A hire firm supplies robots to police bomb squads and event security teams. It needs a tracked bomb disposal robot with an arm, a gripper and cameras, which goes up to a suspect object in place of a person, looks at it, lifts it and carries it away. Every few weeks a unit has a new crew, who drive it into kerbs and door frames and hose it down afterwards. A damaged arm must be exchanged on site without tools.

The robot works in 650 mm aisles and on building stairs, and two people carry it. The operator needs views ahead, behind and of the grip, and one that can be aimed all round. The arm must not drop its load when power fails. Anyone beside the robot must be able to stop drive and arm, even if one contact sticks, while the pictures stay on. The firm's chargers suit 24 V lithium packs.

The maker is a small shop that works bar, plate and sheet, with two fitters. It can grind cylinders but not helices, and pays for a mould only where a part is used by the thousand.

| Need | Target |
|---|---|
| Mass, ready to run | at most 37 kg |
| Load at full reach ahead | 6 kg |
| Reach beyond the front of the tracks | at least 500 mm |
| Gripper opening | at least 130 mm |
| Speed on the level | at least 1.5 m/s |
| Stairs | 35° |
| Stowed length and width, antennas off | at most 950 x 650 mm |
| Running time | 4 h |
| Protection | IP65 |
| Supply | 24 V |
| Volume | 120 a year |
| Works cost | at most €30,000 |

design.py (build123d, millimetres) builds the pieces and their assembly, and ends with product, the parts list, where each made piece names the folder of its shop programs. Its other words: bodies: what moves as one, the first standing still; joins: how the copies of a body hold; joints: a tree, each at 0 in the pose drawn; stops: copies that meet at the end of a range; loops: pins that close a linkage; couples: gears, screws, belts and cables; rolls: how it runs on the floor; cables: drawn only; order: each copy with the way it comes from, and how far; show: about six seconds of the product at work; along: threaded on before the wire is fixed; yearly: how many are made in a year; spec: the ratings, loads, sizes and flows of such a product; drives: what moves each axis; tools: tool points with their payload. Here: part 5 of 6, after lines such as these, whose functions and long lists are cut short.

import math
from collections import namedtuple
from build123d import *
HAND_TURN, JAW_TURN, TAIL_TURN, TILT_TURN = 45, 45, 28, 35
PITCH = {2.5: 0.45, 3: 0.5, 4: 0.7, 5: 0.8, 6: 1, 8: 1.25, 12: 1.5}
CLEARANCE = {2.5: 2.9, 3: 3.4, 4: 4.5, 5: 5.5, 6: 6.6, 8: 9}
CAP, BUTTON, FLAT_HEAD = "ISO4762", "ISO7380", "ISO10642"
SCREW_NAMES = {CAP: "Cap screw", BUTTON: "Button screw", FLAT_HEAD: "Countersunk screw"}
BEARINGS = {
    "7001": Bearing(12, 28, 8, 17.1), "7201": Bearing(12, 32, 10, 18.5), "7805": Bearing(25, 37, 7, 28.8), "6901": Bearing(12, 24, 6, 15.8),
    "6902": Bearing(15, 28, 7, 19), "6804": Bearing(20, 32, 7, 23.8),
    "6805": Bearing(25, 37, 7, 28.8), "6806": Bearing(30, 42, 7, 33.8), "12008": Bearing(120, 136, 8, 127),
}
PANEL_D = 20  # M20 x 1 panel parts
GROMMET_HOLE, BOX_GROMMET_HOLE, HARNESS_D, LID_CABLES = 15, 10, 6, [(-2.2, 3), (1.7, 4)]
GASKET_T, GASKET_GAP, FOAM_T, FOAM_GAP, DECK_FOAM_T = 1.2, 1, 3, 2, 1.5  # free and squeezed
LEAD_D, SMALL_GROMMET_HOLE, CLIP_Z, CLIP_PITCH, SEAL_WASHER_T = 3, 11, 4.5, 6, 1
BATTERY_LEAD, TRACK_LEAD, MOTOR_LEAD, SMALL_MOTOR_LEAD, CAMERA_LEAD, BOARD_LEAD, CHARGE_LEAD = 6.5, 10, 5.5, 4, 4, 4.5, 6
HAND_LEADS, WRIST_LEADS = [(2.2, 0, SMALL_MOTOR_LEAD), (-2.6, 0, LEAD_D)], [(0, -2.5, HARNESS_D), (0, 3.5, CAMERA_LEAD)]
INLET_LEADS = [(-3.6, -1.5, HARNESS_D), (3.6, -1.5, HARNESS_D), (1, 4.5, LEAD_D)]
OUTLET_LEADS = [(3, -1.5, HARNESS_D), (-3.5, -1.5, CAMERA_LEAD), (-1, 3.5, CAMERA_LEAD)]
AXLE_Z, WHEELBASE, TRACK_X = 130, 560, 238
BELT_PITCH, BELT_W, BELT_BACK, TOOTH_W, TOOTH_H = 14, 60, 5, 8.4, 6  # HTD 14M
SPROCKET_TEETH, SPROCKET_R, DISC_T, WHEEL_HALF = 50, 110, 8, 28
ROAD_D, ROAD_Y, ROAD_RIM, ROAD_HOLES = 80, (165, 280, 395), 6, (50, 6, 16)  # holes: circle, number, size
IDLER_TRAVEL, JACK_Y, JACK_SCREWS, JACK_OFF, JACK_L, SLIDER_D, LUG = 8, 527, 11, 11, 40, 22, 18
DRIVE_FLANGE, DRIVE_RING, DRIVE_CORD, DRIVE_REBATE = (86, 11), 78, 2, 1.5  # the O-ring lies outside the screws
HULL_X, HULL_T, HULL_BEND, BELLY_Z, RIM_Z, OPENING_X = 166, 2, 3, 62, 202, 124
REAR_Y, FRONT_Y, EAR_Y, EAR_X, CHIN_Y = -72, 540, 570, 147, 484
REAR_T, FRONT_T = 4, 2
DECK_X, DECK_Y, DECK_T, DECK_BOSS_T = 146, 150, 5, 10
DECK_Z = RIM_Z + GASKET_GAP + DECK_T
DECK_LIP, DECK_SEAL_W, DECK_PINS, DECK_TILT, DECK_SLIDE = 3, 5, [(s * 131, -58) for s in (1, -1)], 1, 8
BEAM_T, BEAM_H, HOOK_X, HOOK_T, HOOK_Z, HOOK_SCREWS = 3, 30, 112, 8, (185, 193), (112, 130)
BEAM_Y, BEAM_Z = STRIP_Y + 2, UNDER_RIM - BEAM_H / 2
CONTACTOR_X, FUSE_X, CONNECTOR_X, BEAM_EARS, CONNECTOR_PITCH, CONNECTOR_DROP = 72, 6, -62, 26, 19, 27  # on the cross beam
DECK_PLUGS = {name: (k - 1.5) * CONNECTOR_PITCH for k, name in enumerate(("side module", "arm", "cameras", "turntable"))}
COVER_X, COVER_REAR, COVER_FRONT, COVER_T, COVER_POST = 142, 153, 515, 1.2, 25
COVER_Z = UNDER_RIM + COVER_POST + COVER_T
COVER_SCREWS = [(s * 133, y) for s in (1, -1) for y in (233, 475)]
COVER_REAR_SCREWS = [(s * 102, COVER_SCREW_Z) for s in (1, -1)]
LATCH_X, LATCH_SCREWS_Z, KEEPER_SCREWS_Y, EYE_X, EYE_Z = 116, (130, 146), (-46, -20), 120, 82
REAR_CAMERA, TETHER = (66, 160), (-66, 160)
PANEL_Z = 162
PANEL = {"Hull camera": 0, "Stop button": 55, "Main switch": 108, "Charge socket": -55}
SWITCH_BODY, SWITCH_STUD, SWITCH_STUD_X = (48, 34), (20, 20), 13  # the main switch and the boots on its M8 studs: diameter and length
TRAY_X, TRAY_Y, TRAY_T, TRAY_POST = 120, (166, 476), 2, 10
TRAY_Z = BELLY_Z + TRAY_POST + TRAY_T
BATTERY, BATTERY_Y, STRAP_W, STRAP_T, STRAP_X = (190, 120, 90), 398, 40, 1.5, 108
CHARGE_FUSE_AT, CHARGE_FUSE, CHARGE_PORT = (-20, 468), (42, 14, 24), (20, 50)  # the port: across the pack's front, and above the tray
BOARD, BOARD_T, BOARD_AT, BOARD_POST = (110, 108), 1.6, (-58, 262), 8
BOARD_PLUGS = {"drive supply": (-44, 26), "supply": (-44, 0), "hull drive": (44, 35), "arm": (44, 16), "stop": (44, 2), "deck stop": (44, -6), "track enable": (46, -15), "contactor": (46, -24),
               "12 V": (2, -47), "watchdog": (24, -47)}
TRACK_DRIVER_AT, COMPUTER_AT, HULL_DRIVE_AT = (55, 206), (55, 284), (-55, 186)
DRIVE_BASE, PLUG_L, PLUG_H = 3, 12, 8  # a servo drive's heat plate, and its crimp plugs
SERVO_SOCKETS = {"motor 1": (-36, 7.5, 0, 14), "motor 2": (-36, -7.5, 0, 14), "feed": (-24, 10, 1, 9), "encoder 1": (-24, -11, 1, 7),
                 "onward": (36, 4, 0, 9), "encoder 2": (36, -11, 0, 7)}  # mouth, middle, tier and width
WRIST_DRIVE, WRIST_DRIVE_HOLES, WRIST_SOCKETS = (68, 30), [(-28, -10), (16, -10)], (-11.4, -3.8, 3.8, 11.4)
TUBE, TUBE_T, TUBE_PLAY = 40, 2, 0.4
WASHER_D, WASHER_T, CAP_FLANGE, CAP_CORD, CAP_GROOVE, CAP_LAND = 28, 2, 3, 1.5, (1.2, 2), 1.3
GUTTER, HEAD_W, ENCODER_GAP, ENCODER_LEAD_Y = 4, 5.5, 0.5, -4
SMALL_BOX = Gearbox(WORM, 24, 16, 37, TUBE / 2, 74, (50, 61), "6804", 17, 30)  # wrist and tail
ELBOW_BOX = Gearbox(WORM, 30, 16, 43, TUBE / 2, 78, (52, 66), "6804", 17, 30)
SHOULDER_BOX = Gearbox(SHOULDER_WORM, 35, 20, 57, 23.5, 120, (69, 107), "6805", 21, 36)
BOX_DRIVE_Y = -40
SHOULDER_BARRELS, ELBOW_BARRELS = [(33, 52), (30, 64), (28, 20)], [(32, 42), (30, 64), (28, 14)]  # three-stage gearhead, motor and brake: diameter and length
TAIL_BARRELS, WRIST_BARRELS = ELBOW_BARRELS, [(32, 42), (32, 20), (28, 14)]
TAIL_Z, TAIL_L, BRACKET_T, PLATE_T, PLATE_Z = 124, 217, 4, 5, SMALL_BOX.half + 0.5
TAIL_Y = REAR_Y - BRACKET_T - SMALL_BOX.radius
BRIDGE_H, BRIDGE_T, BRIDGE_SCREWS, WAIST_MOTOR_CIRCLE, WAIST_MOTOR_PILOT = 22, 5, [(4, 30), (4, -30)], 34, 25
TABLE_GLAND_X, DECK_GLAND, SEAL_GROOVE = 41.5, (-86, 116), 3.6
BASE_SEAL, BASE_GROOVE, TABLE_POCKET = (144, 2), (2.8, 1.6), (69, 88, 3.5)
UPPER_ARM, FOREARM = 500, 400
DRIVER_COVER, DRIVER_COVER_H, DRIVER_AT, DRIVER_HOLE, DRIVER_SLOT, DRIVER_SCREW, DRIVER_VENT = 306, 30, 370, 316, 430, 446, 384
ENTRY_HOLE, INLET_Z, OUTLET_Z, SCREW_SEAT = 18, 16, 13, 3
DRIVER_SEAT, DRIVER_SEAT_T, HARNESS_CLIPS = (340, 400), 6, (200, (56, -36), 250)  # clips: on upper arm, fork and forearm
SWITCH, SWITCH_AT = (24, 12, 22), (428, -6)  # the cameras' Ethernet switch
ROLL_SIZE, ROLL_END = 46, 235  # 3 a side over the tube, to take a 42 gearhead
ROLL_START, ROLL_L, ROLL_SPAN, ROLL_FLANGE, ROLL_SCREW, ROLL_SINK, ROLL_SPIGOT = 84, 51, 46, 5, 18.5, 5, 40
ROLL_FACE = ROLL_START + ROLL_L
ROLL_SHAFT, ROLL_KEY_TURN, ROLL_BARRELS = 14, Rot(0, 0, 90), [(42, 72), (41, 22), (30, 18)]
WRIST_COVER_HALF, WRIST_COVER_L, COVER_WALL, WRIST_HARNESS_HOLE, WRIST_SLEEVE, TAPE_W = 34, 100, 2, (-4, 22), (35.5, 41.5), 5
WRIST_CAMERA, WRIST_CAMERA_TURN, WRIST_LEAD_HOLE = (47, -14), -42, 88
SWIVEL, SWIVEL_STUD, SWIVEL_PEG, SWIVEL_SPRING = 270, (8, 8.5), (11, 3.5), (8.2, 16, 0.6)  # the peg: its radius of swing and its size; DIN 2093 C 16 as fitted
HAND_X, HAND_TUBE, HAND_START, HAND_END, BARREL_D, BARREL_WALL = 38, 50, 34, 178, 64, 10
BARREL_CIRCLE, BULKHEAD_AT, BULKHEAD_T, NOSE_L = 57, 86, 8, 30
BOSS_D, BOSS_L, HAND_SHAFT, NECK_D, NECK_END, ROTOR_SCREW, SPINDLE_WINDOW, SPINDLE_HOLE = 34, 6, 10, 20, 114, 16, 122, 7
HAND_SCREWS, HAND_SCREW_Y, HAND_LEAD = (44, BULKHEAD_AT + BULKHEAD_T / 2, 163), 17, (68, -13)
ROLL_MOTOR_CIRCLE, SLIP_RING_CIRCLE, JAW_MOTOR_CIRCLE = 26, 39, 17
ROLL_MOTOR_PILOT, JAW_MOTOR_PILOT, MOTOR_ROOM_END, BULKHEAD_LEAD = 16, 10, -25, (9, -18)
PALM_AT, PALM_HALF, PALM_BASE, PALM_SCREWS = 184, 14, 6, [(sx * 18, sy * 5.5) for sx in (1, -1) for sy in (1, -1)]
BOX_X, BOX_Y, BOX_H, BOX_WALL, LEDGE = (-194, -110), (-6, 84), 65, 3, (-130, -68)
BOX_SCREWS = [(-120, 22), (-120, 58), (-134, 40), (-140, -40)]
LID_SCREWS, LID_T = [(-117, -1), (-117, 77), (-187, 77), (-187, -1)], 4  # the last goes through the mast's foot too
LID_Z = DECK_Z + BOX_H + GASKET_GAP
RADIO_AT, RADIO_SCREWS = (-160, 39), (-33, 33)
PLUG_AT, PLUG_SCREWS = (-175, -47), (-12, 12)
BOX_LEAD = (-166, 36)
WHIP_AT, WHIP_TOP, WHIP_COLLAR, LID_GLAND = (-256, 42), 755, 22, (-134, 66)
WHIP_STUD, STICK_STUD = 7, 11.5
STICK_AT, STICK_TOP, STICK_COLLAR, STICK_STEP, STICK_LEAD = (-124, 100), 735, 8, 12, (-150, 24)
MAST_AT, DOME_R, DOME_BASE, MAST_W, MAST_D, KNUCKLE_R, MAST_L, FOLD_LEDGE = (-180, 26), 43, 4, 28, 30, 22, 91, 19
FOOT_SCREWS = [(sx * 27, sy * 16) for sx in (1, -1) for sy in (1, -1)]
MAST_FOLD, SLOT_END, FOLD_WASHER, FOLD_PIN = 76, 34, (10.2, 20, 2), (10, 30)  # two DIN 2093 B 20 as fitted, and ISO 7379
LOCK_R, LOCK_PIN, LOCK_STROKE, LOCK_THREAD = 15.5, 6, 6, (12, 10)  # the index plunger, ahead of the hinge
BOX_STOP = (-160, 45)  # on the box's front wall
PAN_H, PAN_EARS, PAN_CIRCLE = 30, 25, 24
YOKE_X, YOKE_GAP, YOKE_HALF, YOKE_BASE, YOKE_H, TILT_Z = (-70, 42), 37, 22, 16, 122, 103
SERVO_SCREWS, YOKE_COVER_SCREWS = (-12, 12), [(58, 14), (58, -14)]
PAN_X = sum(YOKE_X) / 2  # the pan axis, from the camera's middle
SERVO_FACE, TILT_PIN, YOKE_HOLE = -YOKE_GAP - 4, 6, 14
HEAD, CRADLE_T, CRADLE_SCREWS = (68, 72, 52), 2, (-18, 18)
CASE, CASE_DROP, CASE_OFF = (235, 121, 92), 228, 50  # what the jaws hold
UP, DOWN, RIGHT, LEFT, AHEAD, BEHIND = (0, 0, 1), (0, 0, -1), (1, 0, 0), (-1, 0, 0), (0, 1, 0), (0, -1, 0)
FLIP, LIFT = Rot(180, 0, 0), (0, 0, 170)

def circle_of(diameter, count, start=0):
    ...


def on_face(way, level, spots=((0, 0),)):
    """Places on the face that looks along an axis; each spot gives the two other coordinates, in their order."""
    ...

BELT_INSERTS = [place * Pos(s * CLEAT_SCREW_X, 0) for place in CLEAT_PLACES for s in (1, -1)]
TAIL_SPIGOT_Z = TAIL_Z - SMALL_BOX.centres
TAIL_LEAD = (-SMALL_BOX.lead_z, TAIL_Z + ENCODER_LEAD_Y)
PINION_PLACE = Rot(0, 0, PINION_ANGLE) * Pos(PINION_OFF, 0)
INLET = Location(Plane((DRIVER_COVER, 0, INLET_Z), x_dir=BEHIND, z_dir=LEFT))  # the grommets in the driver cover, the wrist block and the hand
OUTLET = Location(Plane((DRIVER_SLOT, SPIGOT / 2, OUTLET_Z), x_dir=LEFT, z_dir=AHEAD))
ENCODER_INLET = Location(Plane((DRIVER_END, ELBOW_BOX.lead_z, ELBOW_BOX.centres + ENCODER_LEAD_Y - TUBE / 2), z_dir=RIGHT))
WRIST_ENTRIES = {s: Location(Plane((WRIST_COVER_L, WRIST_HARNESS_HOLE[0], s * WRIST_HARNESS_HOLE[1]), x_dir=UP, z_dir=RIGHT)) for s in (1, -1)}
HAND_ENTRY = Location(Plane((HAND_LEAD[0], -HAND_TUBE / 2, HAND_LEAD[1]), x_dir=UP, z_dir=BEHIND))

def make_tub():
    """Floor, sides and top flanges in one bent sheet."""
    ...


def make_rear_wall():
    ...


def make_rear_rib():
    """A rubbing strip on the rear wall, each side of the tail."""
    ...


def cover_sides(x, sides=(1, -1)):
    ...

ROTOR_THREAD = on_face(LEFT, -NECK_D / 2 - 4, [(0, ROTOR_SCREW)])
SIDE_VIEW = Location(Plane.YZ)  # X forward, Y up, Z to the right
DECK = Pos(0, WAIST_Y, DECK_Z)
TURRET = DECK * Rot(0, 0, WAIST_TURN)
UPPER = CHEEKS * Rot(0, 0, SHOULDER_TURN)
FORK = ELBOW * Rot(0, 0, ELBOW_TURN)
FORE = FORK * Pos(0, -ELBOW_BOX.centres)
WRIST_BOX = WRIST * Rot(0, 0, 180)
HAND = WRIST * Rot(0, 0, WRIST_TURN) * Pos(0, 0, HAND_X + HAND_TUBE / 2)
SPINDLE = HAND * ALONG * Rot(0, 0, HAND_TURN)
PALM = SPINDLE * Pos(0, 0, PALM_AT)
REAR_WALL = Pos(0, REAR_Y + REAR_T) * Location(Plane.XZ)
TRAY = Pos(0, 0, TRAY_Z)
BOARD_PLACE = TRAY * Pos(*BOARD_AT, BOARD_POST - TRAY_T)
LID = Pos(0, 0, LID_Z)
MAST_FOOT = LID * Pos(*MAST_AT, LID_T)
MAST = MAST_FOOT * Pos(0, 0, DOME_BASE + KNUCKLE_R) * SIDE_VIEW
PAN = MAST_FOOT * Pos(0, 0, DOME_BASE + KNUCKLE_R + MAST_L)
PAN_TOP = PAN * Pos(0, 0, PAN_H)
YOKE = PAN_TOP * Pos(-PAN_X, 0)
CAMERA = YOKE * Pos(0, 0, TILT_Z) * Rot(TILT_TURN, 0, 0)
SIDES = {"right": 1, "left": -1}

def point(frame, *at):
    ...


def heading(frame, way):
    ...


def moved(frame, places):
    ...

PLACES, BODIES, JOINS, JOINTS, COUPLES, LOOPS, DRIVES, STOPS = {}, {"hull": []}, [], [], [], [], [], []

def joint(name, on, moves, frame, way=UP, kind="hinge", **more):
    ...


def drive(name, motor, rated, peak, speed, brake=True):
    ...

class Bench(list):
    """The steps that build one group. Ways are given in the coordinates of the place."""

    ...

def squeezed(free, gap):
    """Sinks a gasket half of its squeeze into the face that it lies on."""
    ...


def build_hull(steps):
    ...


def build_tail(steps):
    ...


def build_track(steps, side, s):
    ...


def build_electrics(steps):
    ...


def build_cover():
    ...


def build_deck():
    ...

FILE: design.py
def build_camera_head():
    steps, cradle_steps, servo = Bench(), Bench(), YOKE * Pos(SERVO_FACE, 0, TILT_Z) * SIDE_VIEW
    mast = steps.put("Mast", "mast", MAST)
    motor = steps.unit(("Pan actuator", "mast"), ("Pan flange", "yoke"), PAN * Rot(0, 0, 90))
    steps.screws(BUTTON, 4, 10, "mast", moved(PAN, on_face(UP, 4, [(0, PAN_EARS), (0, -PAN_EARS)])))
    yoke = steps.put("Yoke", "yoke", YOKE)
    steps.screws(CAP, 3, 22, "yoke", moved(PAN_TOP, on_face(UP, YOKE_BASE, circle_of(PAN_CIRCLE, 4, 45))))
    steps.put("Lead grommet", "yoke", PAN_TOP * Pos(0, 0, YOKE_BASE), join=(yoke, "snap"))
    joint("camera pan", "mast", "yoke", PAN_TOP)
    drive("camera pan", motor, 1, 2, 60, brake=False)
    cradle = cradle_steps.put("Camera cradle", "camera", CAMERA)
    cradle_steps.put("Zoom camera", "camera", CAMERA)
    cradle_steps.screws(BUTTON, 4, 8, "camera", moved(CAMERA, on_face(DOWN, -HEAD[2] / 2 - CRADLE_T, [(x, 0) for x in CRADLE_SCREWS])))
    steps.fit("camera", cradle_steps, YOKE, (0, 0, 80))
    motor = steps.unit(("Tilt servo", "yoke"), ("Tilt servo shaft", "camera"), servo, DOWN, shift=Rot(0, 0, TILT_TURN))
    JOINS.append([cradle, motor[1], "glue"])  # retaining compound takes up the flat's play
    steps.screws(CAP, 3, 6, "yoke", moved(servo, on_face(DOWN, -3, [(x, -28) for x in SERVO_SCREWS])))
    steps.put("Dowel 6x8", "yoke", YOKE * on_face(RIGHT, YOKE_X[1] - 7.7, [(0, TILT_Z)])[0], join=(yoke, "press"))
    cover = YOKE * Pos(YOKE_X[0] - 1.5, 0) * SIDE_VIEW
    steps.put("Yoke cover", "yoke", cover, DOWN)
    steps.screws(BUTTON, 3, 8, "yoke", moved(cover, on_face(DOWN, 0, [(y, z) for z, y in YOKE_COVER_SCREWS])))
    joint("camera tilt", "yoke", "camera", CAMERA, RIGHT, range=[-60 - TILT_TURN, 90 - TILT_TURN])
    drive("camera tilt", motor, 1, 2, 40, brake=False)
    return steps, mast


def build_side_module(steps):
    box_steps, lid_steps, floor = Bench(), Bench(), Pos(0, 0, DECK_Z + BOX_WALL)
    box = box_steps.put("Radio box", "hull", Pos(0, 0, DECK_Z))
    box_steps.put("Box grommet", "hull", moved(Pos(0, 0, DECK_Z), on_face(BEHIND, BOX_Y[0], [BOX_LEAD])), travel=20, join=(box, "snap"))
    box_steps.put("Lead bush", "hull", moved(Pos(0, 0, DECK_Z), on_face(AHEAD, BOX_Y[1], [STICK_LEAD])), travel=20, join=(box, "press"))
    box_steps.put("Module plug", "hull", floor * Pos(*PLUG_AT))
    box_steps.screws(BUTTON, 3, 8, "hull", moved(floor * Pos(*PLUG_AT), on_face(DOWN, -BOX_WALL, [(0, y) for y in PLUG_SCREWS])))
    box_steps.put("Radio", "hull", floor * Pos(*RADIO_AT), travel=70)
    box_steps.screws(CAP, 3, 6, "hull", moved(floor * Pos(*RADIO_AT), on_face(UP, 3, [(0, y) for y in RADIO_SCREWS])))
    stop = Pos(0, 0, DECK_Z) * on_face(AHEAD, BOX_Y[1], [BOX_STOP])[0]
    box_steps.put("Panel nut", "hull", stop * Pos(0, 0, -BOX_WALL) * FLIP, travel=5, via=[LIFT])
    box_steps.put("Panel seal", "hull", stop)
    box_steps.put("Stop button", "hull", stop)
    steps.fit("radio box", box_steps, floor, (0, 0, 80))
    steps.screws(BUTTON, 4, 8, "hull", steps.sealing_washers(4, moved(floor, on_face(UP, -SEAL_WASHER_T, BOX_SCREWS)), [LIFT]))
    steps.put("Lid gasket", "hull", Pos(0, 0, DECK_Z + BOX_H) * squeezed(GASKET_T, GASKET_GAP))
    lid_steps.put("Antenna plate", "hull", LID)
    foot = lid_steps.put("Mast foot", "hull", MAST_FOOT)
    lid_steps.screws(BUTTON, 4, 12, "hull", lid_steps.sealing_washers(4, moved(MAST_FOOT, on_face(DOWN, -LID_T, FOOT_SCREWS))))
    lid_steps.put("Twin gland", "hull", LID * Pos(*LID_GLAND, LID_T))
    steps.fit("antenna plate", lid_steps, LID, (0, 0, 60))
    steps.screws(BUTTON, 4, 12, "hull", moved(LID, on_face(UP, LID_T, LID_SCREWS[:-1])))
    steps.screws(BUTTON, 4, 16, "hull", moved(LID, on_face(UP, LID_T + DOME_BASE, LID_SCREWS[-1:])))
    head, mast = build_camera_head()
    steps.fit("camera mast", head, LID, (0, 0, 70))
    steps.put("Spring washer", "hull", moved(MAST, on_face(DOWN, -MAST_W / 2)))
    steps.put("Hinge screw", "hull", moved(MAST, on_face(DOWN, -MAST_W / 2 - FOLD_WASHER[2])), travel=75)
    lock = MAST * Pos(LOCK_R, 0, MAST_W / 2)
    _, pin = steps.unit(("Index plunger", "hull"), ("Plunger pin", "mast lock"), lock, path=[[40, 0, 0], [0, -200, 0]])
    joint("mast lock", "hull", "mast lock", lock, kind="slide", range=[0, LOCK_STROKE])  # its own spring holds it in
    whip, stick = LID * Pos(*WHIP_AT, LID_T), Pos(*STICK_AT, DECK_Z + STICK_STEP)
    steps.put("Whip socket", "hull", whip)
    steps.put("Socket nut", "hull", whip * Pos(0, 0, -LID_T) * FLIP, path=[[0, 0, -4], [-50, 0, 0]])
    steps.put("Stick socket", "hull", stick)
    steps.put("Stick antenna", "hull", stick * Pos(0, 0, STICK_COLLAR), travel=20)
    steps.put("Whip antenna", "hull", whip * Pos(0, 0, WHIP_COLLAR), travel=20)
    # the plunger locks the mast; while it is pulled, the disc springs under the hinge screw keep the mast from dropping. The head turns aside to pass the thick antenna
    joint("mast fold", "hull", "mast", MAST, DOWN, range=[0, MAST_FOLD], holds_by=[pin, mast], after={"mast lock": LOCK_STROKE, "camera pan": 90})
    return [{"joint": "mast fold", "at": at, "between": [mast, foot]} for at in (0, MAST_FOLD)]


# Each screw without a lock nut gets medium thread locker, which also seals the tapped holes that go through. Flange sealant goes under the worms' plates, the barrel's cap
ORDER = Bench()
build_hull(ORDER)
for side_name, side_sign in SIDES.items():
    build_track(ORDER, side_name, side_sign)
STOPS += build_tail(ORDER)
build_electrics(ORDER)
ORDER.put("Cover gasket", "hull", Pos(0, 0, RIM_Z), join=("Tub-1", "glue"))  # self-adhesive
ORDER.fit("cover", build_cover(), Location(), (0, 0, 60))
ORDER.screws(BUTTON, 4, 8, "hull", ORDER.sealing_washers(4, on_face(UP, COVER_Z, COVER_SCREWS) + on_face(BEHIND, COVER_REAR, COVER_REAR_SCREWS) + cover_sides(COVER_X)))
ORDER.put("Deck gasket", "hull", Pos(0, 0, RIM_Z), join=("Tub-1", "glue"))
# the deck, with the arm, is held over the hull and its four leads are plugged in; it is then hooked in at the front, swung down on its two pins and latched
ORDER.fit("deck", build_deck(), DECK, (0, -DECK_SLIDE, 0), LIFT, turn={"at": [0, DECK_Y, RIM_Z], "axis": list(LEFT), "angle": DECK_TILT})
for latch_place in (REAR_WALL * Pos(s * LATCH_X, 0, REAR_T) for s in (1, -1)):
    ORDER.put("Draw latch", "hull", latch_place, path=[[0, 0, 4], [0, -50, 0]])
    ORDER.screws(BUTTON, 4, 6, "hull", moved(latch_place, on_face(UP, 2, [(0, z) for z in LATCH_SCREWS_Z])))
STOPS += build_side_module(ORDER)
ORDER.put("Suspect case", "palm", PALM * Pos(0, 0, CASE_DROP) * FLIP * Rot(0, 0, -90) * Pos(CASE_OFF, 0), RIGHT, 200)


# ================================================================ pieces
AL, AL_SHEET, AL_HARD, STEEL, STAINLESS = "aluminium 6061-T6", "aluminium 5052-H32", "aluminium 7075-T6", "alloy steel 42CrMo4", "stainless steel 303"
ANODISED = "#1b1d20 anodised aluminium"
BLACK, SLATE, GREEN, BRIGHT = "#1b1d20 paint", "#2a3036 paint", "#2c3834 paint", "stainless steel"
MADE = {
    (AL_SHEET, SLATE): ["Tub", "Rear wall", "Rear rib", "Front wall", "Cross strip", "Cross beam", "Cover lug"],
    (AL_SHEET, GREEN): ["Cover", "Front strip"],
    (AL_SHEET, ANODISED): ["Yoke cover"],
    (AL_SHEET, "aluminium"): ["Tray", "Battery strap", "Camera cradle", "Cleat insert", "Driver seat"],
    (AL, SLATE): ["Deck", "Tail bracket", "Shoulder case", "Shoulder cap", "Elbow case", "Elbow cap", "Upper arm tube", "Forearm tube", "Radio box", "Antenna plate",
                  "Roll block", "Roll housing"],
    (AL, ANODISED): ["Drive hub", "Idler hub", "Idler slider", "Jack block", "Drive housing", "Small gear case", "Small gear cap", "Tail case", "Turntable",
                  "Hand barrel", "Barrel cap", "Hand tube", "Mast foot", "Mast", "Yoke"],
    (AL, "#2a3036 anodised aluminium"): ["Base ring"],
    (AL, "aluminium"): ["Frame spacer", "Housing spacer", "Motor bridge", "Bulkhead", "Nose block", "Palm", "Strut spacer", "Axle sleeve", "Strut sleeve"],
    (AL_HARD, ANODISED): ["Side frame", "Tail bar", "Shoulder cheek", "Fork plate", "Forearm root", "Ring gear", "Jaw crank", "Jaw link", "Finger", "Hand spindle",
                          "Road axle", "Idler axle", "Deck hook", "Worm plate", "Shoulder worm plate", "Finger shoe"],
    (AL_HARD, "aluminium"): ["End washer", "Tail tie", "Tail axle", "Strut rod"],
    (STEEL, "zinc steel"): ["Drive shaft", "Tail shaft", "Fork shaft", "Wrist shaft", "Shoulder shaft"],
    (STEEL, "blackened steel"): ["Worm coupling", "Clutch cone", "Pinion"],  # heat-treated bar; they run in grease
    ("case-hardening steel 16MnCr5", "polished steel"): ["Worm", "Shoulder worm"],
    (STAINLESS, BRIGHT): ["Shaft collar", "Wrist collar", "Shoulder collar", "Strut stud", "Clutch washer", "Spring guide"],
    ("phosphor bronze", "bronze"): ["Jaw nut"],  # wrought CuSn8, hard
    ("acetal (POM)", "black plastic"): ["Sprocket disc", "Road wheel"],
    ("acetal (POM)", "#55555a plastic"): ["Tail wheel"],
    ("PA12", "#30353b paint"): ["Driver cover", "Left wrist cover", "Right wrist cover"],  # the paint shuts the pores
    ("rubber NR", "#454543 rubber"): ["Cleat"],
    ("rubber NBR", "black rubber"): ["Finger pad"],
    ("rubber EPDM", "black rubber"): ["Tail gasket", "Lid gasket"],
    ("foam", "black rubber"): ["Cover gasket", "Deck gasket", "Driver gasket", "Wrist gasket", "Sleeve gasket"],  # closed-cell EPDM
    ("FR4", "green plastic"): ["Power board"],
}

def thread(d, places, depth, male=False, pitch=None):
    return [{"male": male, "d": d, "pitch": pitch or PITCH[d], "from": point(p, 0, 0, 0), "to": point(p, 0, 0, -depth)} for p in places]


def bought(name, grams=None, finish="black plastic", material="steel", threads=None, **more):
    return {"bought": name, "finish": finish, "material": material, **({"grams": grams} if grams else {}), **({"threads": threads} if threads else {}), **more}


def two_parts(fixed, moving, name, grams, threads=(None, None), finishes=("#2a2a2c paint", "steel"), material="steel"):
    return {piece: bought(name, mass, finish, material, tapped) for piece, mass, finish, tapped in zip((fixed, moving), grams, finishes, threads)}


def gearmotor(piece, name, grams, threads=None):
    return two_parts(piece, f"{piece} shaft", f"geared brushless servo motor 24 V {name}", grams, (threads, None))


def standard(piece):
    """The catalogue entry of a screw, dowel, key, circlip or bearing ring, by its name."""
    kind, _, size = piece.rpartition(" ")
    for code, name in SCREW_NAMES.items():
        if kind == name:
            return {"bought": f"{code} {size}", "material": "stainless steel 304", "finish": "blackened steel" if code == FLAT_HEAD else BRIGHT}
    if piece.startswith("Bearing 12008"):
        return bought("four-point contact bearing 120 x 136 x 8", 95, "steel")
    if piece.startswith("Bearing 6806"):
        return bought("thin-section ball bearing 6806-2RS 30 x 42 x 7", 13, "steel")
    if piece.startswith("Bearing 7"):
        race = BEARINGS[piece.split()[1]]
        return bought(f"angular-contact ball bearing {piece.split()[1]} {race.bore} x {race.outside} x {race.width}, sealed", finish="steel")
    if piece.startswith("Bearing"):
        return {"bought": f"BEARING {piece.split()[1]}"}
    return {"Dowel": {"bought": f"ISO2338 {size}", "finish": BRIGHT}, "Key": bought(f"parallel key DIN 6885 A {size}", finish="steel"),
            "Circlip": bought(f"circlip DIN 471 {size}", finish=BRIGHT, material="stainless spring steel 301", flexible=True)}[kind]


ORIGIN = on_face(UP, 0)
PANEL_THREAD = thread(PANEL_D, ORIGIN, 12, True, 1)
N_THREAD = 25.4 / 24
BOUGHT = {
    "Lock nut M5": {"bought": "ISO7040 M5"}, "Lock nut M6": {"bought": "ISO7040 M6"}, "Thin nut": {"bought": "ISO4035 M6"},
    "Dome nut": {"bought": "DIN1587 M6", "finish": BRIGHT}, "Washer": {"bought": "ISO7089 M6", "finish": BRIGHT}, "Large washer": {"bought": "ISO7089 M8", "finish": BRIGHT},
    "Jack screw": {"bought": f"ISO4017 M6x{JACK_L}", "finish": BRIGHT},
    **{f"Sealing washer M{d}": bought(f"self-centring bonded seal washer M{d}, NBR lip", finish=BRIGHT, material="stainless steel 304") for d in (3, 4, 5, 6)},
    "Spring washer": bought("two disc springs DIN 2093 B 20 in series, 2.7 free, 650 N as fitted", 3, BRIGHT, "stainless spring steel 301"),
    **two_parts("Index plunger", "Plunger pin", "stainless index plunger M12 x 1.5 with spring and pull knob, pin 6, stroke 6", (16, 12),
                (thread(LOCK_THREAD[0], on_face(DOWN, 0), LOCK_THREAD[1], True), None), (BLACK, "black plastic"), "stainless steel 303"),
    "Swivel spring": bought("disc spring DIN 2093 C 16, 0.9 free, 140 N as fitted", 1, BRIGHT, "stainless spring steel 301"),
    "Swivel nut": {"bought": "ISO4035 M8", "finish": BRIGHT},
    "Friction washer": bought("flat rubber washer 8 x 17, 1.2 thick", 1, "black rubber", "rubber EPDM"),
    "Hinge screw": bought("shoulder screw ISO 7379 10 x 30, M8", None, BRIGHT, "stainless steel 304", thread(8, on_face(UP, -FOLD_PIN[1]), 13, True)),
    "Clutch spring": bought("three disc springs DIN 2093 A 35.5 in series, 8.4 free, 4900 N as fitted, black zinc flake", 34, BLACK, "spring steel"),
    "Set screw": {"bought": "ISO4026 M3x4"},
    "Worm shim": bought("shim ring DIN 988 20 x 28 x 1", finish="steel"), "Shoulder worm shim": bought("shim ring DIN 988 22 x 32 x 1", finish="steel"),
    **{f"{name} worm wheel": bought(f"throated worm wheel for a DIN 3976 worm, module {g.worm.module}, {g.teeth} teeth, spun-cast CuSn12Ni2, {bore}", None, "bronze", "bronze")
       for name, g, bore in (("Small", SMALL_BOX, "keyed"), ("Tail", SMALL_BOX, "for a cone torque limiter"), ("Elbow", ELBOW_BOX, "keyed"), ("Shoulder", SHOULDER_BOX, "keyed"))},
    "Socket nut": bought("thin lock nut M12 x 1.5, nickel-plated brass", 2, "chrome", "brass", thread(12, on_face(DOWN, 0), 3)),
    "Cable clip": bought("self-adhesive clip for 6 mm cable", 1, material="PA6"), "Twin clip": bought("self-adhesive clip for a 6 and a 4 mm cable", 1, material="PA6"),
    "Corner sealant": bought("polyurethane sealant", 1, "black rubber", "rubber"),  # it cures to a rubber
    "Clinch nut": {"bought": "CLINCH M4"}, "Small clinch nut": {"bought": "CLINCH M3"},
    "Cover post": {"bought": f"STANDOFF M4x{COVER_POST}"}, "Tray post": {"bought": f"STANDOFF M4x{TRAY_POST}"}, "Board post": {"bought": f"STANDOFF M3x{BOARD_POST}"},
    "Panel nut": bought("sealing panel nut M20 x 1", 3, material="PA6", threads=thread(PANEL_D, on_face(DOWN, 0), 4, pitch=1)),
    "Panel seal": bought("flat sealing ring M20, 1.2 thick", 1, "black rubber", "rubber EPDM"),
    "Eye bolt": bought("eye bolt DIN 580 M6", 30, BRIGHT, "stainless steel 304", thread(6, ORIGIN, 13, True)),
    **{piece: bought(f"cable gland M12 x 1.5 for {cables}, nickel-plated brass, IP68", 14, "chrome", "brass", thread(12, ORIGIN, 8, True))
       for piece, cables in (("Gland", "6 mm"), ("Twin gland", "3 and 4 mm"))},
    "Lead bush": bought("sealing bush 5.5 x 8.5 for 3 mm cable", 1, "black rubber", "rubber EPDM"),
    "Spindle bush": bought("slit bush 7 x 2 for 3 mm cable", 1, "black rubber", "rubber EPDM"),
    **{piece: bought(f"slit sealing grommet {hole} mm for a 2 mm wall and cables of {', '.join(str(d) for *_, d in leads)} mm, IP66", 1, "black rubber", "rubber EPDM")
       for piece, hole, leads in (("Tube grommet", GROMMET_HOLE, HAND_LEADS), ("Wrist grommet", GROMMET_HOLE, WRIST_LEADS), ("Inlet grommet", ENTRY_HOLE, INLET_LEADS),
                                  ("Outlet grommet", ENTRY_HOLE, OUTLET_LEADS), ("Lead grommet", CLEARANCE[5], [(0, 0, LEAD_D)]))},
    "Vent membrane": bought("vent membrane 30 x 9 on a self-adhesive polyester carrier, IP67", material="PET"),
    "Forearm tape": bought("self-adhesive closed-cell EPDM foam tape 5 x 1.5", None, "black rubber", "foam"),
    "Small grommet": bought(f"split rubber grommet {SMALL_GROMMET_HOLE} mm for a 2 mm wall", 1, "black rubber", "rubber EPDM"),
    "Box grommet": bought("sealing grommet 10 mm for 6 mm cable", 1, "black rubber", "rubber EPDM"),
    "Shaft seal": bought("double-lip shaft seal 28 x 37 x 6", 6, "black rubber", "rubber NBR"),
    "Turntable seal": {"bought": "ORING 125x3"}, "Base seal": {"bought": f"ORING {BASE_SEAL[0]}x{BASE_SEAL[1]}"}, "Flange seal": {"bought": f"ORING {DRIVE_RING}x{DRIVE_CORD}"},
    **{f"{name} cap seal": {"bought": f"ORING {2 * (g.cavity - CAP_CORD):g}x{CAP_CORD}"} for name, g in (("Small", SMALL_BOX), ("Elbow", ELBOW_BOX), ("Shoulder", SHOULDER_BOX))},
    **{piece: {"bought": f"ORING {g.mouth - 2 * CAP_CORD:g}x{CAP_CORD}"} for piece, g in (("Collar seal", ELBOW_BOX), ("Shoulder collar seal", SHOULDER_BOX))},
    "Track belt": bought("endless toothed belt 1820-14M-60, aramid cord, with self-locking M5 inserts", 1000, "#2c2b2a rubber", "rubber CR", thread(5, BELT_INSERTS, 8)),
    "Draw latch": bought("adjustable over-centre draw latch with safety catch, 1500 N", 45, "#3a3d40 paint"),
    "Latch keeper": bought("keeper of a draw latch", 25, SLATE),
    **gearmotor("Track gearmotor", "350 W, 21:1, 167 rpm, 18 Nm, with spring brake and incremental encoder", (1780, 60)),
    **gearmotor("Tail gearmotor", "75 W, 86:1, 80 rpm, 6.7 Nm, with brake", (530, 14)),
    **gearmotor("Turntable gearmotor", "50 W, 120:1, 25 rpm, 10 Nm, with brake and multi-turn absolute encoder", (560, 25), thread(4, on_face(UP, 0, circle_of(WAIST_MOTOR_CIRCLE, 4, 45)), 7)),
    **gearmotor("Shoulder gearmotor", "75 W, on a high-torque gearhead, 132:1, 52 rpm, 10.3 Nm, with brake", (600, 14)),
    **gearmotor("Elbow gearmotor", "75 W, 86:1, 80 rpm, 6.7 Nm, with brake", (530, 16)),
    **gearmotor("Roll gearmotor", "30 W, flat, on a 42 mm high-torque gearhead, 600:1, 5 rpm, 35 Nm, with brake and multi-turn absolute encoder, output sealed to IP65", (690, 45)),
    **gearmotor("Wrist gearmotor", "30 W, flat outer rotor, 123:1, 60 rpm, 3.5 Nm, with brake", (340, 14)),
    **gearmotor("Hand gearmotor", "20 W, on a 32 mm high-torque gearhead, 300:1, 10 rpm, 10 Nm, with brake and multi-turn absolute encoder", (380, 20),
                thread(3, on_face(UP, 0, circle_of(ROLL_MOTOR_CIRCLE, 4, 45)), 7)),
    **two_parts("Jaw gearmotor", "Jaw screw", "geared brushless servo motor 24 V 20 W, 45:1, 133 rpm, 1.15 Nm, with thrust bearing, encoder and M8 threaded shaft, output sealed to IP65", (120, 20),
                (thread(2.5, on_face(UP, 0, circle_of(JAW_MOTOR_CIRCLE, 2)), 7), thread(8, on_face(UP, 45), 42, True))),
    **two_parts("Slip ring", "Slip ring rotor", "through-bore slip ring, 20 mm, 8 ways of 2 A, with plugs", (25, 12), (None, thread(3, ROTOR_THREAD, 4))),
    **two_parts("Pan actuator", "Pan flange", "pan servo actuator 12 V 5 W 1 Nm with absolute encoder and slip ring, IP66", (110, 25), (None, thread(3, on_face(UP, PAN_H, circle_of(PAN_CIRCLE, 4, 45)), 7))),
    **two_parts("Tilt servo", "Tilt servo shaft", "bus servo 12 V 5 W 1 Nm with absolute encoder, IP66", (55, 4)),
    **two_parts("Gas spring", "Gas spring rod", "gas spring 8/15, 250 N, 120 stroke, with guard sleeve", (110, 90), finishes=("#33373b paint", "#3d4246 paint")),
    **two_parts("Tail strut", "Tail strut rod", "gas spring 8/22, 300 N, 25 stroke", (110, 40), finishes=(BLACK, BRIGHT)),
    "Encoder head": bought("read head of an absolute magnetic ring encoder, 5 V", 2), "Encoder ring": bought("magnetic encoder ring 30 x 48, track on a 42.5 circle", 8, "steel"),
    "Shoulder encoder head": bought("tall read head of an absolute magnetic ring encoder, 5 V", 3), "Shoulder encoder ring": bought("magnetic encoder ring 36 x 53, track on a 47.5 circle", 10, "steel"),
    "Battery": bought("lithium-ion pack 25.9 V 20 Ah 60 A, 100 A for 10 s, with 80 A fuse, protection board, thermistor and a charge port of its own", 2700, "#27508a plastic", "ABS"),
    "Contactor": bought("DC contactor 100 A, coil 24 V 3 W with suppressor", 110, material="PA6"),
    "Track fuse": bought("bolt-down fuse 32 V 60 A in a covered holder", 35, material="PA6"),
    "Charge fuse": bought("blade fuse 32 V 10 A with a blocking diode, in a covered holder", 25, material="PA6"),
    "Deck connector": bought("four keyed bayonet connectors on a bracket, 12 ways of 5 A, the arm's with two of 20 A", 60, material="PA6"),
    "Camera switch": bought("three-port Ethernet switch 12 V 1 W, passes 12 V on to its ports, potted, IP67", 10, material="PA6"),
    "Track driver": bought("two-channel brushless driver 24 V 2 x 30 A with brake outputs, safe-torque-off input, CAN", 170, "aluminium", "aluminium"),
    "Servo drive": bought("two-axis brushless servo drive 24 V 2 x 5 A, 10 A peak, with brake outputs, CAN, open on a heat plate, crimp plugs of 2.5 pitch", 45, material="aluminium"),
    "Wrist drive": bought("three-axis brushless servo drive 24 V 3 x 2 A with brake outputs, CAN, open on a heat plate, crimp plugs of 1.25 pitch, 3 for the feed", 30, material="aluminium"),
    "Computer": bought("embedded computer 12 V 12 W with inertial sensor and Ethernet switch", 180, "#44484c paint", "aluminium"),
    "Radio": bought("two-band video and data radio 12 V 8 W", 110, "aluminium", "aluminium"),
    "Module plug": bought("sealed right-angle connector, 12 ways, IP67", 60, "#6f7880 paint", "aluminium", thread(3, on_face(DOWN, 0, [(0, y) for y in PLUG_SCREWS]), 8)),
    "Hull camera": bought("fixed HD camera 12 V 2 W, M20, IP67", 35, material="aluminium", threads=PANEL_THREAD),
    "Stop button": bought("emergency stop button 24 V 3 A, two normally closed contacts, IP67", 35, "red plastic", "PA6", PANEL_THREAD),
    "Main switch": bought("rotary battery switch 48 V 100 A with two M8 studs and boots, IP67", 150, material="PA6", threads=thread(PANEL_D, on_face(UP, 12), 12, True, 1)),
    "Charge socket": bought("charge socket 30 V 10 A with cap, IP67", 20, material="PA6", threads=PANEL_THREAD),
    "Tether socket": bought("M12 Ethernet socket with cap, IP67", 20, material="PA6", threads=PANEL_THREAD),
    "Elbow camera": bought("fixed HD camera 12 V 2 W with bracket, IP67", 55, "#25404d paint", "aluminium"),
    "Wrist camera": bought("fixed HD camera 12 V 3 W with lamp and M8 swivel stud, IP67", 80, "#dfe1e3 paint", "aluminium", thread(SWIVEL_STUD[0], on_face(UP, SWIVEL_STUD[1]), 6, True),
                           inside="black plastic"),
    "Zoom camera": bought("HD zoom camera 12 V 4 W, IP66", 260, "white plastic", "ASA", thread(4, on_face(DOWN, -HEAD[2] / 2, [(x, 0) for x in CRADLE_SCREWS]), 8)),
    "Whip socket": bought("type N antenna base with side lead", 35, "#e8e6dc plastic", "brass", thread(12, ORIGIN, WHIP_STUD, True) + thread(16, on_face(UP, WHIP_COLLAR + 10), 10, True, N_THREAD)),
    "Stick socket": bought("low type N antenna base with side lead", 25, "chrome", "brass", thread(12, ORIGIN, STICK_STUD, True) + thread(16, on_face(UP, STICK_COLLAR + 10), 10, True, N_THREAD)),
    "Whip antenna": bought("whip antenna, control band, type N", 55, material="PVC", threads=thread(16, on_face(DOWN, 0), 10, pitch=N_THREAD)),
    "Stick antenna": bought("glass-fibre antenna, video band, type N", 90, material="PVC", threads=thread(16, on_face(DOWN, 0), 10, pitch=N_THREAD)),
    "Suspect case": bought("small hard case", 500, "#26272a plastic", "PP", prop=True),
}
PIECES = {piece: {"folder": piece.lower().replace(" ", "_"), "material": material, "finish": finish} for (material, finish), pieces in MADE.items() for piece in pieces}
PIECES |= {piece: BOUGHT.get(piece) or standard(piece) for piece in PLACES if piece not in PIECES}


def drive_ahead(distance):
    """The turns of sprockets and road wheels over that distance."""
    turns = {f"{side} track": round(360 * distance / (SPROCKET_TEETH * BELT_PITCH)) for side in SIDES}
    turns |= {f"{side} road wheel {k + 1}": round(math.degrees(2 * distance / ROAD_D)) for side in SIDES for k in range(len(ROAD_Y))}
    return {"roll": distance, **turns}


def copies(piece, shape):
    return [place * shape for place in PLACES[piece]]


# ================================================================ cables
def stations(body, frame=Location()):
    """Makes the points of a cable's way on that link, from coordinates in the frame."""
    return lambda x, y, z, way: [body, point(frame, x, y, z), heading(frame, way)]


def cable(d, *way, finish="black rubber"):
    return {"d": d, "finish": finish, "through": list(way)}


def board_plug(name, way, shift=0):
    x, y = BOARD_PLUGS[name]
    return stations("hull", BOARD_PLACE)(x, y + shift, BOARD_T + 8, way)


def barrel_length(barrels):
    return sum(length for _, length in barrels)


def drive_socket(body, place, name, way):
    """A cable's end on that socket of a servo drive; way is 1 where it leaves and -1 where it arrives."""
    x, y, tier, _ = SERVO_SOCKETS[name]
    return stations(body, place)(x, y, DRIVE_BASE + (tier + 0.5) * PLUG_H, (math.copysign(1, x) * way, 0, 0))


def through_grommet(body, place, lead, way):
    """A lead's two points in its bore; way is 1 going out and -1 going in."""
    return [stations(body, place)(*lead[:2], z, (0, 0, way)) for z in (-COVER_WALL - 1, 1.5)[::way]]


def deck_plug(name, side):
    """On the deck connector's hull side (1) or deck side (-1). Each lead on the deck's side has a loop that reaches the lifted deck."""
    return stations("hull")(CONNECTOR_X + DECK_PLUGS[name], BEAM_Y - 6 + 20 * side, BEAM_Z - CONNECTOR_DROP, BEHIND)


def power_cables():
    at, red, switch, socket_z = stations("hull"), "red rubber", PANEL["Main switch"], TRAY_Z + 15
    pack, fuse_y, contactor_y = BATTERY_Y - BATTERY[1] / 2 - 8, BEAM_Y + BEAM_T + 38, BEAM_Y + BEAM_T + 52
    stud_y, (charge_x, charge_y), charge_z = FRONT_Y - FRONT_T - GASKET_GAP - SWITCH_BODY[1] - SWITCH_STUD[1], CHARGE_FUSE_AT, TRAY_Z + CHARGE_FUSE[2]
    driver_x, driver_y = TRACK_DRIVER_AT
    return [
        cable(BATTERY_LEAD, at(-54, pack, 140, BEHIND), at(-40, 308, 160, UP), at(0, 345, 182, (1, 1, 0)), at(switch - 22, 440, 178, (0.4, 1, 0)),
              at(switch - SWITCH_STUD_X, stud_y, PANEL_Z + 5, (0, 1, -0.3)), finish=red),
        cable(BATTERY_LEAD, at(switch + SWITCH_STUD_X, stud_y, PANEL_Z, BEHIND), at(switch + 4, 370, 180, BEHIND), at(CONTACTOR_X + 12, contactor_y, BEAM_Z, BEHIND), finish=red),
        cable(BATTERY_LEAD, at(CONTACTOR_X - 12, contactor_y, BEAM_Z, AHEAD), at(40, 216, BEAM_Z, LEFT), at(FUSE_X + 14, fuse_y, BEAM_Z, BEHIND), finish=red),
        cable(BATTERY_LEAD, at(FUSE_X - 14, fuse_y, BEAM_Z, AHEAD), at(0, 211, 150, (0.3, 0, -1)), at(driver_x - 41, driver_y + 5, socket_z, DOWN), finish=red),
        cable(BATTERY_LEAD, at(-66, pack, 140, BEHIND), at(-20, 262, 140, (1, -1, 0)), at(driver_x - 41, driver_y + 14, socket_z, DOWN)),
        cable(BOARD_LEAD, at(FUSE_X + 14, fuse_y - 2, BEAM_Z + 5, (0, 1, 1)), at(-40, 235, 200, (-1, 1, 0)), at(-102, 296, 140, DOWN), board_plug("drive supply", DOWN, 7.5), finish=red),
        cable(BOARD_LEAD, at(CONTACTOR_X + 12, contactor_y - 2, BEAM_Z + 5, (0, 1, 1)), at(10, 260, 195, (-1, 0.3, 0)), at(-102, 265, 135, DOWN), board_plug("supply", DOWN, 2.5), finish=red),
        cable(BOARD_LEAD, at(-70, pack, 137, BEHIND), at(-86, 296, 130, (-1, -1, -0.5)), board_plug("drive supply", DOWN, -7.5)),
        cable(3, board_plug("contactor", UP), at(20, 248, 160, (1, 0, 0.4)), at(CONTACTOR_X, 225, 172, BEHIND), at(CONTACTOR_X, contactor_y - 8, BEAM_Z - 10, BEHIND)),
        cable(3, board_plug("track enable", UP), at(0, 222, 116, (0.5, -1, 0)), at(driver_x - 41, driver_y - 12, socket_z, DOWN)),
        cable(5, board_plug("hull drive", UP), at(-40, 250, 122, (-1, -0.6, 0)), at(-106, 214, 102, (-0.2, -1, -0.5)), drive_socket("hull", TRAY * Pos(*HULL_DRIVE_AT), "feed", -1)),
        cable(HARNESS_D, board_plug("arm", UP), at(-45, 220, 152, (-0.5, -1, 0.2)), deck_plug("arm", 1)),
        cable(CHARGE_LEAD, at(PANEL["Charge socket"], FRONT_Y - 22, PANEL_Z, BEHIND), at(charge_x - 22, charge_y + 8, 135, (0.3, -0.4, -1)), at(charge_x - 14, charge_y, charge_z, DOWN)),
        cable(CHARGE_LEAD, at(charge_x + 10, charge_y, charge_z, UP), at(CHARGE_PORT[0] - 8, charge_y - 3, TRAY_Z + CHARGE_PORT[1], RIGHT)),
    ]


def hull_cables():
    at, socket_z, servo = stations("hull"), TRAY_Z + 9, TRAY * Pos(*HULL_DRIVE_AT)
    stop, camera = PANEL["Stop button"], PANEL["Hull camera"]
    (driver_x, driver_y), (computer_x, computer_y) = TRACK_DRIVER_AT, COMPUTER_AT
    motor_x, motor_y, _ = point(DECK * PINION_PLACE, 0, 0, 0)

    def computer(side, y):
        return at(computer_x + side * 41, computer_y + y, socket_z + 6, UP)

    return [
        cable(3.5, at(stop, 500, PANEL_Z, BEHIND), at(stop, 450, 170, BEHIND), at(20, 330, 170, (-0.5, -1, 0)), board_plug("stop", DOWN)),
        cable(3.5, board_plug("deck stop", UP), at(-70, 215, 140, (-0.5, -1, 0.3)), deck_plug("side module", 1)),
        cable(4, board_plug("12 V", UP), at(-26, 240, 120, (1, 1, 0)), at(computer_x - 41, computer_y - 8, socket_z + 6, DOWN)),
        cable(3, board_plug("watchdog", UP), at(-4, 232, 112, (0.8, 1, 0)), at(computer_x - 41, computer_y - 15, socket_z + 6, DOWN)),
        cable(3, computer(1, -14), at(computer_x + 41, 245, 108, BEHIND), at(driver_x + 41, driver_y + 15, socket_z + 6, DOWN)),
        cable(3, at(driver_x - 45, driver_y - 6, socket_z, LEFT), drive_socket("hull", servo, "onward", -1)),
        cable(CAMERA_LEAD, computer(1, 14), at(100, 322, 150, UP), at(70, 360, 172, (-0.5, 1, 0)), at(camera, 460, 170, AHEAD), at(camera, 504, PANEL_Z, AHEAD)),
        cable(CAMERA_LEAD, computer(-1, 14), at(-40, 280, 168, (-1, -0.6, 0)), at(-108, 170, 158, BEHIND), at(-108, 40, 172, BEHIND), at(TETHER[0] - 6, -16, 168, (0.5, -1, 0)),
              at(TETHER[0], REAR_Y + 22, TETHER[1], BEHIND)),
        cable(CAMERA_LEAD, computer(1, 0), at(116, 160, 155, BEHIND), at(116, 40, 172, BEHIND), at(REAR_CAMERA[0] + 6, -8, 168, (-0.5, -1, 0)), at(REAR_CAMERA[0], REAR_Y + 36, REAR_CAMERA[1], BEHIND)),
        cable(HARNESS_D, computer(-1, 0), at(-20, 220, 156, (-0.5, -1, 0)), deck_plug("cameras", 1)),
        cable(HARNESS_D, computer(-1, 7), at(-30, 255, 172, (-1, -1, 0)), deck_plug("side module", 1)),
        *(cable(TRACK_LEAD, *(at(driver_x + 43, driver_y - 5 - s * 7, socket_z + z, UP) for z in (6, 28)), at(60 + s * 10, 160, 130 - s * 6, (-1, -1, 0)), at(s * 22, 95, 126, BEHIND), at(s * 31, 26, AXLE_Z, BEHIND))
          for s in (1, -1)),
        cable(MOTOR_LEAD, drive_socket("hull", servo, "motor 1", 1), at(-120, 194, 104, UP), at(-85, 194, 128, RIGHT), at(-42, 186, 146, (0.8, -1, 0.8)), deck_plug("turntable", 1)),
        cable(MOTOR_LEAD, deck_plug("turntable", -1), at(-10, 86, 164, (1, -0.4, 0)), at(32, 56, 150, (0.6, -0.6, -1)), at(motor_x - 8, 42, 108, (0.4, 0, -1)), at(motor_x, motor_y - 18, 87, AHEAD)),
        cable(MOTOR_LEAD, drive_socket("hull", servo, "motor 2", 1), at(-112, 158, 86, BEHIND), at(-50, 124, 88, (1, -0.3, 0)),
              at(0, TAIL_Y + SMALL_BOX.face + barrel_length(TAIL_BARRELS), TAIL_SPIGOT_Z, BEHIND)),
        cable(LEAD_D, drive_socket("hull", servo, "encoder 1", 1), at(-102, 160, 96, BEHIND), at(-30, 84, 110, (1, -1, 0.1)), at(TAIL_LEAD[0], 30, 116, BEHIND),
              *(at(TAIL_LEAD[0], y, TAIL_LEAD[1], BEHIND) for y in (-40, TAIL_Y + SMALL_BOX.track + 2))),
    ]


def upper_arm_cables():
    link = UPPER * Pos(0, -SHOULDER_BOX.centres)
    roof = link * Pos(0, TUBE / 2) * Rot(-90, 0, 0)
    hull, turret, fork, fore = stations("hull"), stations("turret", TURRET), stations("fork", FORK), stations("forearm", FORE)
    tube, top, box = stations("upper arm", link), stations("upper arm", roof), stations("forearm", WRIST_BOX)
    clip_z, (arm_clip, (clip_x, clip_y), fore_clip), camera_z = TUBE / 2 + CLIP_Z, HARNESS_CLIPS, -PLATE_Z - PLATE_T - 12

    def socket(name, way=1):
        return drive_socket("upper arm", roof * Pos(DRIVER_AT, 0, DRIVER_SEAT_T), name, way)

    def inlet(k, way=-1):
        return through_grommet("upper arm", roof * INLET, INLET_LEADS[k], way)

    def outlet(k):
        return through_grommet("upper arm", roof * OUTLET, OUTLET_LEADS[k], 1)

    def from_switch(k):
        x, y, _ = OUTLET_LEADS[k]
        return [top(DRIVER_SLOT - x, SWITCH_AT[1] + SWITCH[1] / 2, OUTLET_Z + y, AHEAD), *outlet(k)]

    def up_the_arm(s):
        """A loose loop under the turntable, then through a gland and over the shoulder's axis."""
        x = s * TABLE_GLAND_X
        return [hull(s * 8 - 66, 88, 130, DOWN), hull(s * 7 - 52, 66, 98, (0.6, -1, 0)), hull(s * 6 - 18, 44, 126, (0.8, -0.8, 0.6)), hull(s * 6, 10, 134, BEHIND), hull(s * 10, -14, 154, UP),
                turret(x * 0.6, -12, -34, (s, 0.8, 0.5)), turret(x, 0, -10, UP), turret(x, 0, 36, UP), turret(x, -26, 93, UP), turret(x, 10, 125, AHEAD),
                tube(120, 22, s * 32, (1, -0.5, -s * 0.15)), tube(arm_clip, 4, s * clip_z, RIGHT), tube(250, 26, s * clip_z, (1, 0.4, -s * 0.2))]

    def into_tube(s):
        return [tube(DRIVER_HOLE, 19, s * 9, (-0.4, -1, 0)), tube(DRIVER_HOLE - 10, 13.5, s * 12.5, LEFT)]

    def past_the_elbow(k):
        """From the driver cover's side into the wrist block; k = 1 lies beside the harness."""
        y = k * CLIP_PITCH
        return [tube(465, 24 + y, -42, (1, -0.2, 0)), fork(8, -50 + y, -42, RIGHT), fork(clip_x, clip_y + y, -PLATE_Z - PLATE_T - CLIP_Z, RIGHT), fore(90, y - 4, -40, (1, -0.6, -0.2)),
                fore(160, y - 60, -44, RIGHT), fore(fore_clip, y - 11, -clip_z, RIGHT), fore(fore_clip + 28, y - 28, -clip_z, (1, -0.7, 0)),
                *through_grommet("forearm", WRIST_BOX * WRIST_ENTRIES[-1], WRIST_LEADS[k], -1)]

    return [
        cable(HARNESS_D, deck_plug("arm", -1), *up_the_arm(-1), *inlet(0), top(DRIVER_AT - 38, 8, 20.5, (1, 0.2, 0.1)), socket("feed", -1)),
        cable(HARNESS_D, deck_plug("cameras", -1), *up_the_arm(1), *inlet(1), *(top(DRIVER_AT + x, 0, 21, RIGHT) for x in (-38, 14)), top(SWITCH_AT[0] - SWITCH[0] / 2, SWITCH_AT[1], 18.5, RIGHT)),
        cable(MOTOR_LEAD, socket("motor 1"), *into_tube(-1), tube(SHOULDER_BOX.face + barrel_length(SHOULDER_BARRELS), 6, -6, LEFT)),
        cable(MOTOR_LEAD, socket("motor 2"), into_tube(1)[0], tube(DRIVER_HOLE - 5, 11, 8.5, (-0.8, -1, 0))),
        cable(LEAD_D, socket("encoder 1"), *inlet(2, 1), tube(230, 23, -4, LEFT), tube(140, 24, -15, LEFT),
              *(tube(x, SHOULDER_BOX.centres + ENCODER_LEAD_Y, SHOULDER_BOX.lead_z, LEFT) for x in (76, SHOULDER_BOX.track + 2))),
        cable(LEAD_D, socket("encoder 2"), *(top(SWITCH_AT[0] + s * SWITCH[0] / 2, -14, 15 + s, RIGHT) for s in (-1, 1)), *through_grommet("upper arm", roof * ENCODER_INLET, (0, 0), 1),
              tube(UPPER_ARM - ELBOW_BOX.track - 2, ELBOW_BOX.centres + ENCODER_LEAD_Y, -ELBOW_BOX.lead_z, RIGHT)),
        cable(HARNESS_D, socket("onward"), *outlet(0), *past_the_elbow(0), box(76, -20, -28, (-0.7, -1, 0)), wrist_socket(-1, 1, -1)),
        cable(CAMERA_LEAD, *from_switch(1), *past_the_elbow(1), box(62, -8, -12, LEFT), box(*WRIST_CAMERA, SWIVEL_STUD[1] - GASKET_GAP - WRIST_COVER_HALF, (0, -0.4, -1))),
        cable(CAMERA_LEAD, *from_switch(2), tube(468, 72, camera_z, RIGHT), fork(18, 13, camera_z, RIGHT)),
    ]


def wrist_socket(side, k, way=1):
    """On the elbow's end of the wrist block's left (-1) or right (1) servo drive."""
    return stations("forearm", WRIST_BOX)(WRIST_DRIVE[0] / 2, BOX_DRIVE_Y + WRIST_SOCKETS[k], side * (SMALL_BOX.half + DRIVE_BASE + PLUG_H / 2), (way, 0, 0))


def wrist_cables():
    box, hand, palm = stations("forearm", WRIST_BOX), stations("hand", HAND), stations("palm", SPINDLE)
    lead_z, floor = SMALL_BOX.lead_z, TUBE / 2 - SMALL_BOX.centres
    corner, ring = floor - 7, BULKHEAD_AT + BULKHEAD_T

    def into_tube(s):
        return [box(62, -14, s * 26, (0.4, 1, -s * 0.2)), box(WRIST_LEAD_HOLE - 10, floor + 11, s * 11, (1, -0.5, 0)), box(WRIST_LEAD_HOLE, floor - 1, s * 11.5, (0.5, -1, s * 0.1)),
                box(WRIST_LEAD_HOLE + 16, corner + 1, s * 13.5, RIGHT), box(FOREARM - ROLL_END - ROLL_SPIGOT - 4, corner, s * 13, RIGHT)]

    def into_hand(k, lead):
        z = lead[0]
        return [wrist_socket(1, k), box(74 - 2 * z, -22, 27, (0.7, 1, 0)), *through_grommet("forearm", WRIST_BOX * WRIST_ENTRIES[1], lead, 1), box(156, 50, 32 + z, AHEAD),
                box(132, 100, 40 + z, LEFT), hand(HAND_LEAD[0] + 12, -66, z - 18, (-0.6, 1, 0)), *through_grommet("hand", HAND * HAND_ENTRY, lead, -1)]

    return [
        cable(SMALL_MOTOR_LEAD, wrist_socket(-1, 2), *into_tube(-1), box(SMALL_BOX.face + barrel_length(WRIST_BARRELS) - 2, corner - 3, -10, (1, -0.5, 0.5))),
        cable(SMALL_MOTOR_LEAD, wrist_socket(1, 3), *into_tube(1), box(150, corner, 13, RIGHT), box(FOREARM - ROLL_FACE - barrel_length(ROLL_BARRELS) + 8, corner - 2.4, 10.6, (1, -0.3, -0.3))),
        cable(LEAD_D, wrist_socket(-1, 3), box(57, -18, -25, (0.2, 1, 0.1)), box(52, ENCODER_LEAD_Y, -16, (-1, 0.2, 0.8)), *(box(x, ENCODER_LEAD_Y, lead_z, LEFT) for x in (39, SMALL_BOX.track + 2))),
        cable(5, wrist_socket(-1, 0), box(69, -24, -27, AHEAD), box(66, 8, 0, UP), box(84, -28, 27, BEHIND), wrist_socket(1, 0, -1)),
        cable(SMALL_MOTOR_LEAD, *into_hand(2, HAND_LEADS[0]), hand(HAND_LEAD[0] - 2, -19.5, 4, UP), hand(HAND_START + 24, -2, 18.6, (-0.6, 1, 0)), hand(HAND_START + 16, 0, 18.5, LEFT),
              hand(10, 0, 18.5, LEFT), hand(-6, 0, 13.5, (-1, 0, -1))),
        cable(LEAD_D, *into_hand(1, HAND_LEADS[1]), *(hand(BULKHEAD_AT + x, BULKHEAD_LEAD[1], -BULKHEAD_LEAD[0], RIGHT) for x in (-2, BULKHEAD_T))),
        cable(LEAD_D, palm(0, 14, ring + ROTOR_SCREW, AHEAD), palm(0, 20.5, SPINDLE_WINDOW - 6, UP), *(palm(0, y, SPINDLE_WINDOW, BEHIND) for y in (16.5, 13)), palm(0, 2, PALM_AT - 58, (0, -1, 1))),
    ]

def module_cables():
    at, mast, yoke = stations("hull"), stations("mast", MAST), stations("yoke", YOKE)
    (x, y), top, lid, lead_z = PLUG_AT, DECK_Z + BOX_WALL + 24, LID_Z + LID_T, DECK_Z + STICK_LEAD[1]

    def through_lid(shift, d):
        return [d, at(RADIO_AT[0] + 16 + shift, RADIO_AT[1] + 18, top, UP), *(at(LID_GLAND[0] + shift, LID_GLAND[1], z, UP) for z in (lid - 8, lid + 24))]

    return [
        cable(HARNESS_D, deck_plug("side module", -1), at(-96, 70, 135, (0, -1, -1)), at(-118, 50, 110, LEFT), at(-136, 84, 135, (0, 1, 1)), at(*DECK_GLAND, 192, UP), at(*DECK_GLAND, DECK_Z + 24, UP),
              at(-98, 92, 252, (-0.3, -1, 0)), at(-101, 30, 218, BEHIND), at(-104, -20, 218, (-0.3, -1, 0)), at(x + 18, y, 228, LEFT)),
        cable(6, *(at(BOX_LEAD[0], along, DECK_Z + BOX_LEAD[1], AHEAD) for along in (y + 20, BOX_Y[0] + 6)), at(BOX_LEAD[0], 30, top, (0, 1, -0.6))),
        cable(LEAD_D, *(at(STICK_LEAD[0], along, lead_z, AHEAD) for along in (RADIO_AT[1] + 28, BOX_Y[1] + 3)), at(STICK_AT[0] - 11.5, STICK_AT[1], DECK_Z + STICK_STEP + 4, RIGHT)),
        cable(3.5, at(BOX_LEAD[0], BOX_Y[0] + 6, DECK_Z + BOX_LEAD[1], AHEAD), at(BOX_STOP[0], BOX_Y[1] - 40, DECK_Z + BOX_STOP[1], AHEAD)),
        cable(*through_lid(*LID_CABLES[0]), at(-150, 80, lid + 34, (-1, 0.4, -0.5)), at(-180, 81, lid + 4, LEFT), at(-226, 70, lid + 6, (-1, -0.8, 0)), at(WHIP_AT[0] + 12, WHIP_AT[1] + 9, lid + 8, (-1, -0.8, 0))),
        cable(*through_lid(*LID_CABLES[1]), at(-128, 52, lid + 72, (0, -1, 0.6)), mast(0, 42, 30, (-0.3, 0, -1)), mast(0, 45, MAST_W / 2, (0, 0.3, -1)), mast(0, 66, 0, AHEAD), mast(0, MAST_L, 0, AHEAD)),
        cable(2, yoke(PAN_X, 0, 0, UP), yoke(PAN_X - 12, 0, YOKE_BASE / 2, LEFT), yoke(-42, 0, YOKE_BASE / 2, LEFT), yoke(-55, 0, 26, UP), yoke(-55, 0, TILT_Z - 22, UP)),
        cable(3, yoke(PAN_X + 3, 0, 0, UP), *(yoke(PAN_X, 0, YOKE_BASE + z, UP) for z in (-3, 4)), yoke(-6, 42, 44, UP), *(stations("camera", CAMERA)(0, 0, -HEAD[2] / 2 - z, UP) for z in (8, 0))),
    ]


# Rails:
#   24 V always: the pack (25.9 V, 60 A, 100 A for 10 s, 80 A fuse) through the main switch to the 100 A contactor, in 10 mm2, and from its stud in 4 mm2 to the board's 5 A and 3 A fuses.
#   24 V tracks, 34 A and 56 A peak: behind the contactor, the 60 A bolt-down fuse, in 10 mm2.
#   24 V servos, 21 A with all eight at their rating: behind the contactor, the board's 30 A fuse and its relay; from there 20 A to the arm (14 A) and 10 A to the hull drive (7 A).
#   24 V stop loops, 3 A fuse: two loops, each through its own contact in both buttons, on the plus side, so that a short to 0 V blows the fuse and stops the robot.
#     One feeds the contactor's coil, the other the relay's coil and the track driver's safe-torque-off input. Either alone stops arm and tracks, and the spring brakes close.
#     The board's controller switches each coil's minus and drops both when the computer's pulse ends. It reads both loops and the rail behind each contact, refuses a reset
#     if a contact has stuck or the loops disagree, and first fills the drives' capacitors through 15 ohm (2 A at most).
#   12 V, 4 A: the board's converter behind the 5 A fuse, for computer, radio, cameras and camera head; video stays on at a stop, and if a drive's fuse opens.
#   5 V: the board's regulator for its controller (20 mA); each drive makes its own for its encoders.
#   Charge, 29.4 V 6 A: from the socket through a blocking diode and a 10 A fuse beside the pack to its charge port, in 1.5 mm2; the pack can't feed the socket.
# Drivers, each with a brake output and an encoder input for each motor, all on the computer's CAN bus. A motor's lead holds its phases, brake and sensors, and ends in a keyed plug.
# All plugs lie in dry rooms. A lead goes through its gland or bush with bare crimp contacts, which are then pushed into the plug's housing; the larger grommets' holes pass a whole plug.
#   track driver, 2 x 30 A: the track motors (17 A, 28 A peak), 10 mm leads with 2.5 mm2 phases;
#   hull drive, 2 x 5 A: turntable (3 A, through the deck connector) and tail (4 A), 5.5 mm leads with 0.75 mm2 phases, and the tail's ring encoder;
#   upper arm drive, 2 x 5 A, 10 A peak: shoulder and elbow (4 A, 6 A peak), 5.5 mm leads, and their ring encoders; fed by the left harness (24 V in 1.5 mm2, two contacts a pole, CAN);
#   left wrist drive, 2 A an axis: wrist pitch (1.5 A, 2 A peak), a 4 mm lead with 0.25 mm2 phases, and its ring encoder; fed by the harness past the elbow;
#   right wrist drive: forearm roll (1.5 A, 2 A peak) and wrist roll (1 A), 4 mm leads, and the jaws (1 A) through the slip ring.
# The hull's cameras and the tether go to the computer. The right harness (12 V, Ethernet) ends in the camera switch, which has a port each for elbow and wrist camera.
# Radio, camera head and the second stop button hang on the side module's plug. All four leads to the deck part at the deck connector.
CABLES = power_cables() + hull_cables() + upper_arm_cables() + wrist_cables() + module_cables()

if __name__ == "__main__":
    assembly = Compound(children=[
        *copies("Tub", make_tub()),  # Tub
        *copies("Rear wall", make_rear_wall()),  # Rear wall
        *copies("Rear rib", make_rear_rib()),  # Rear rib
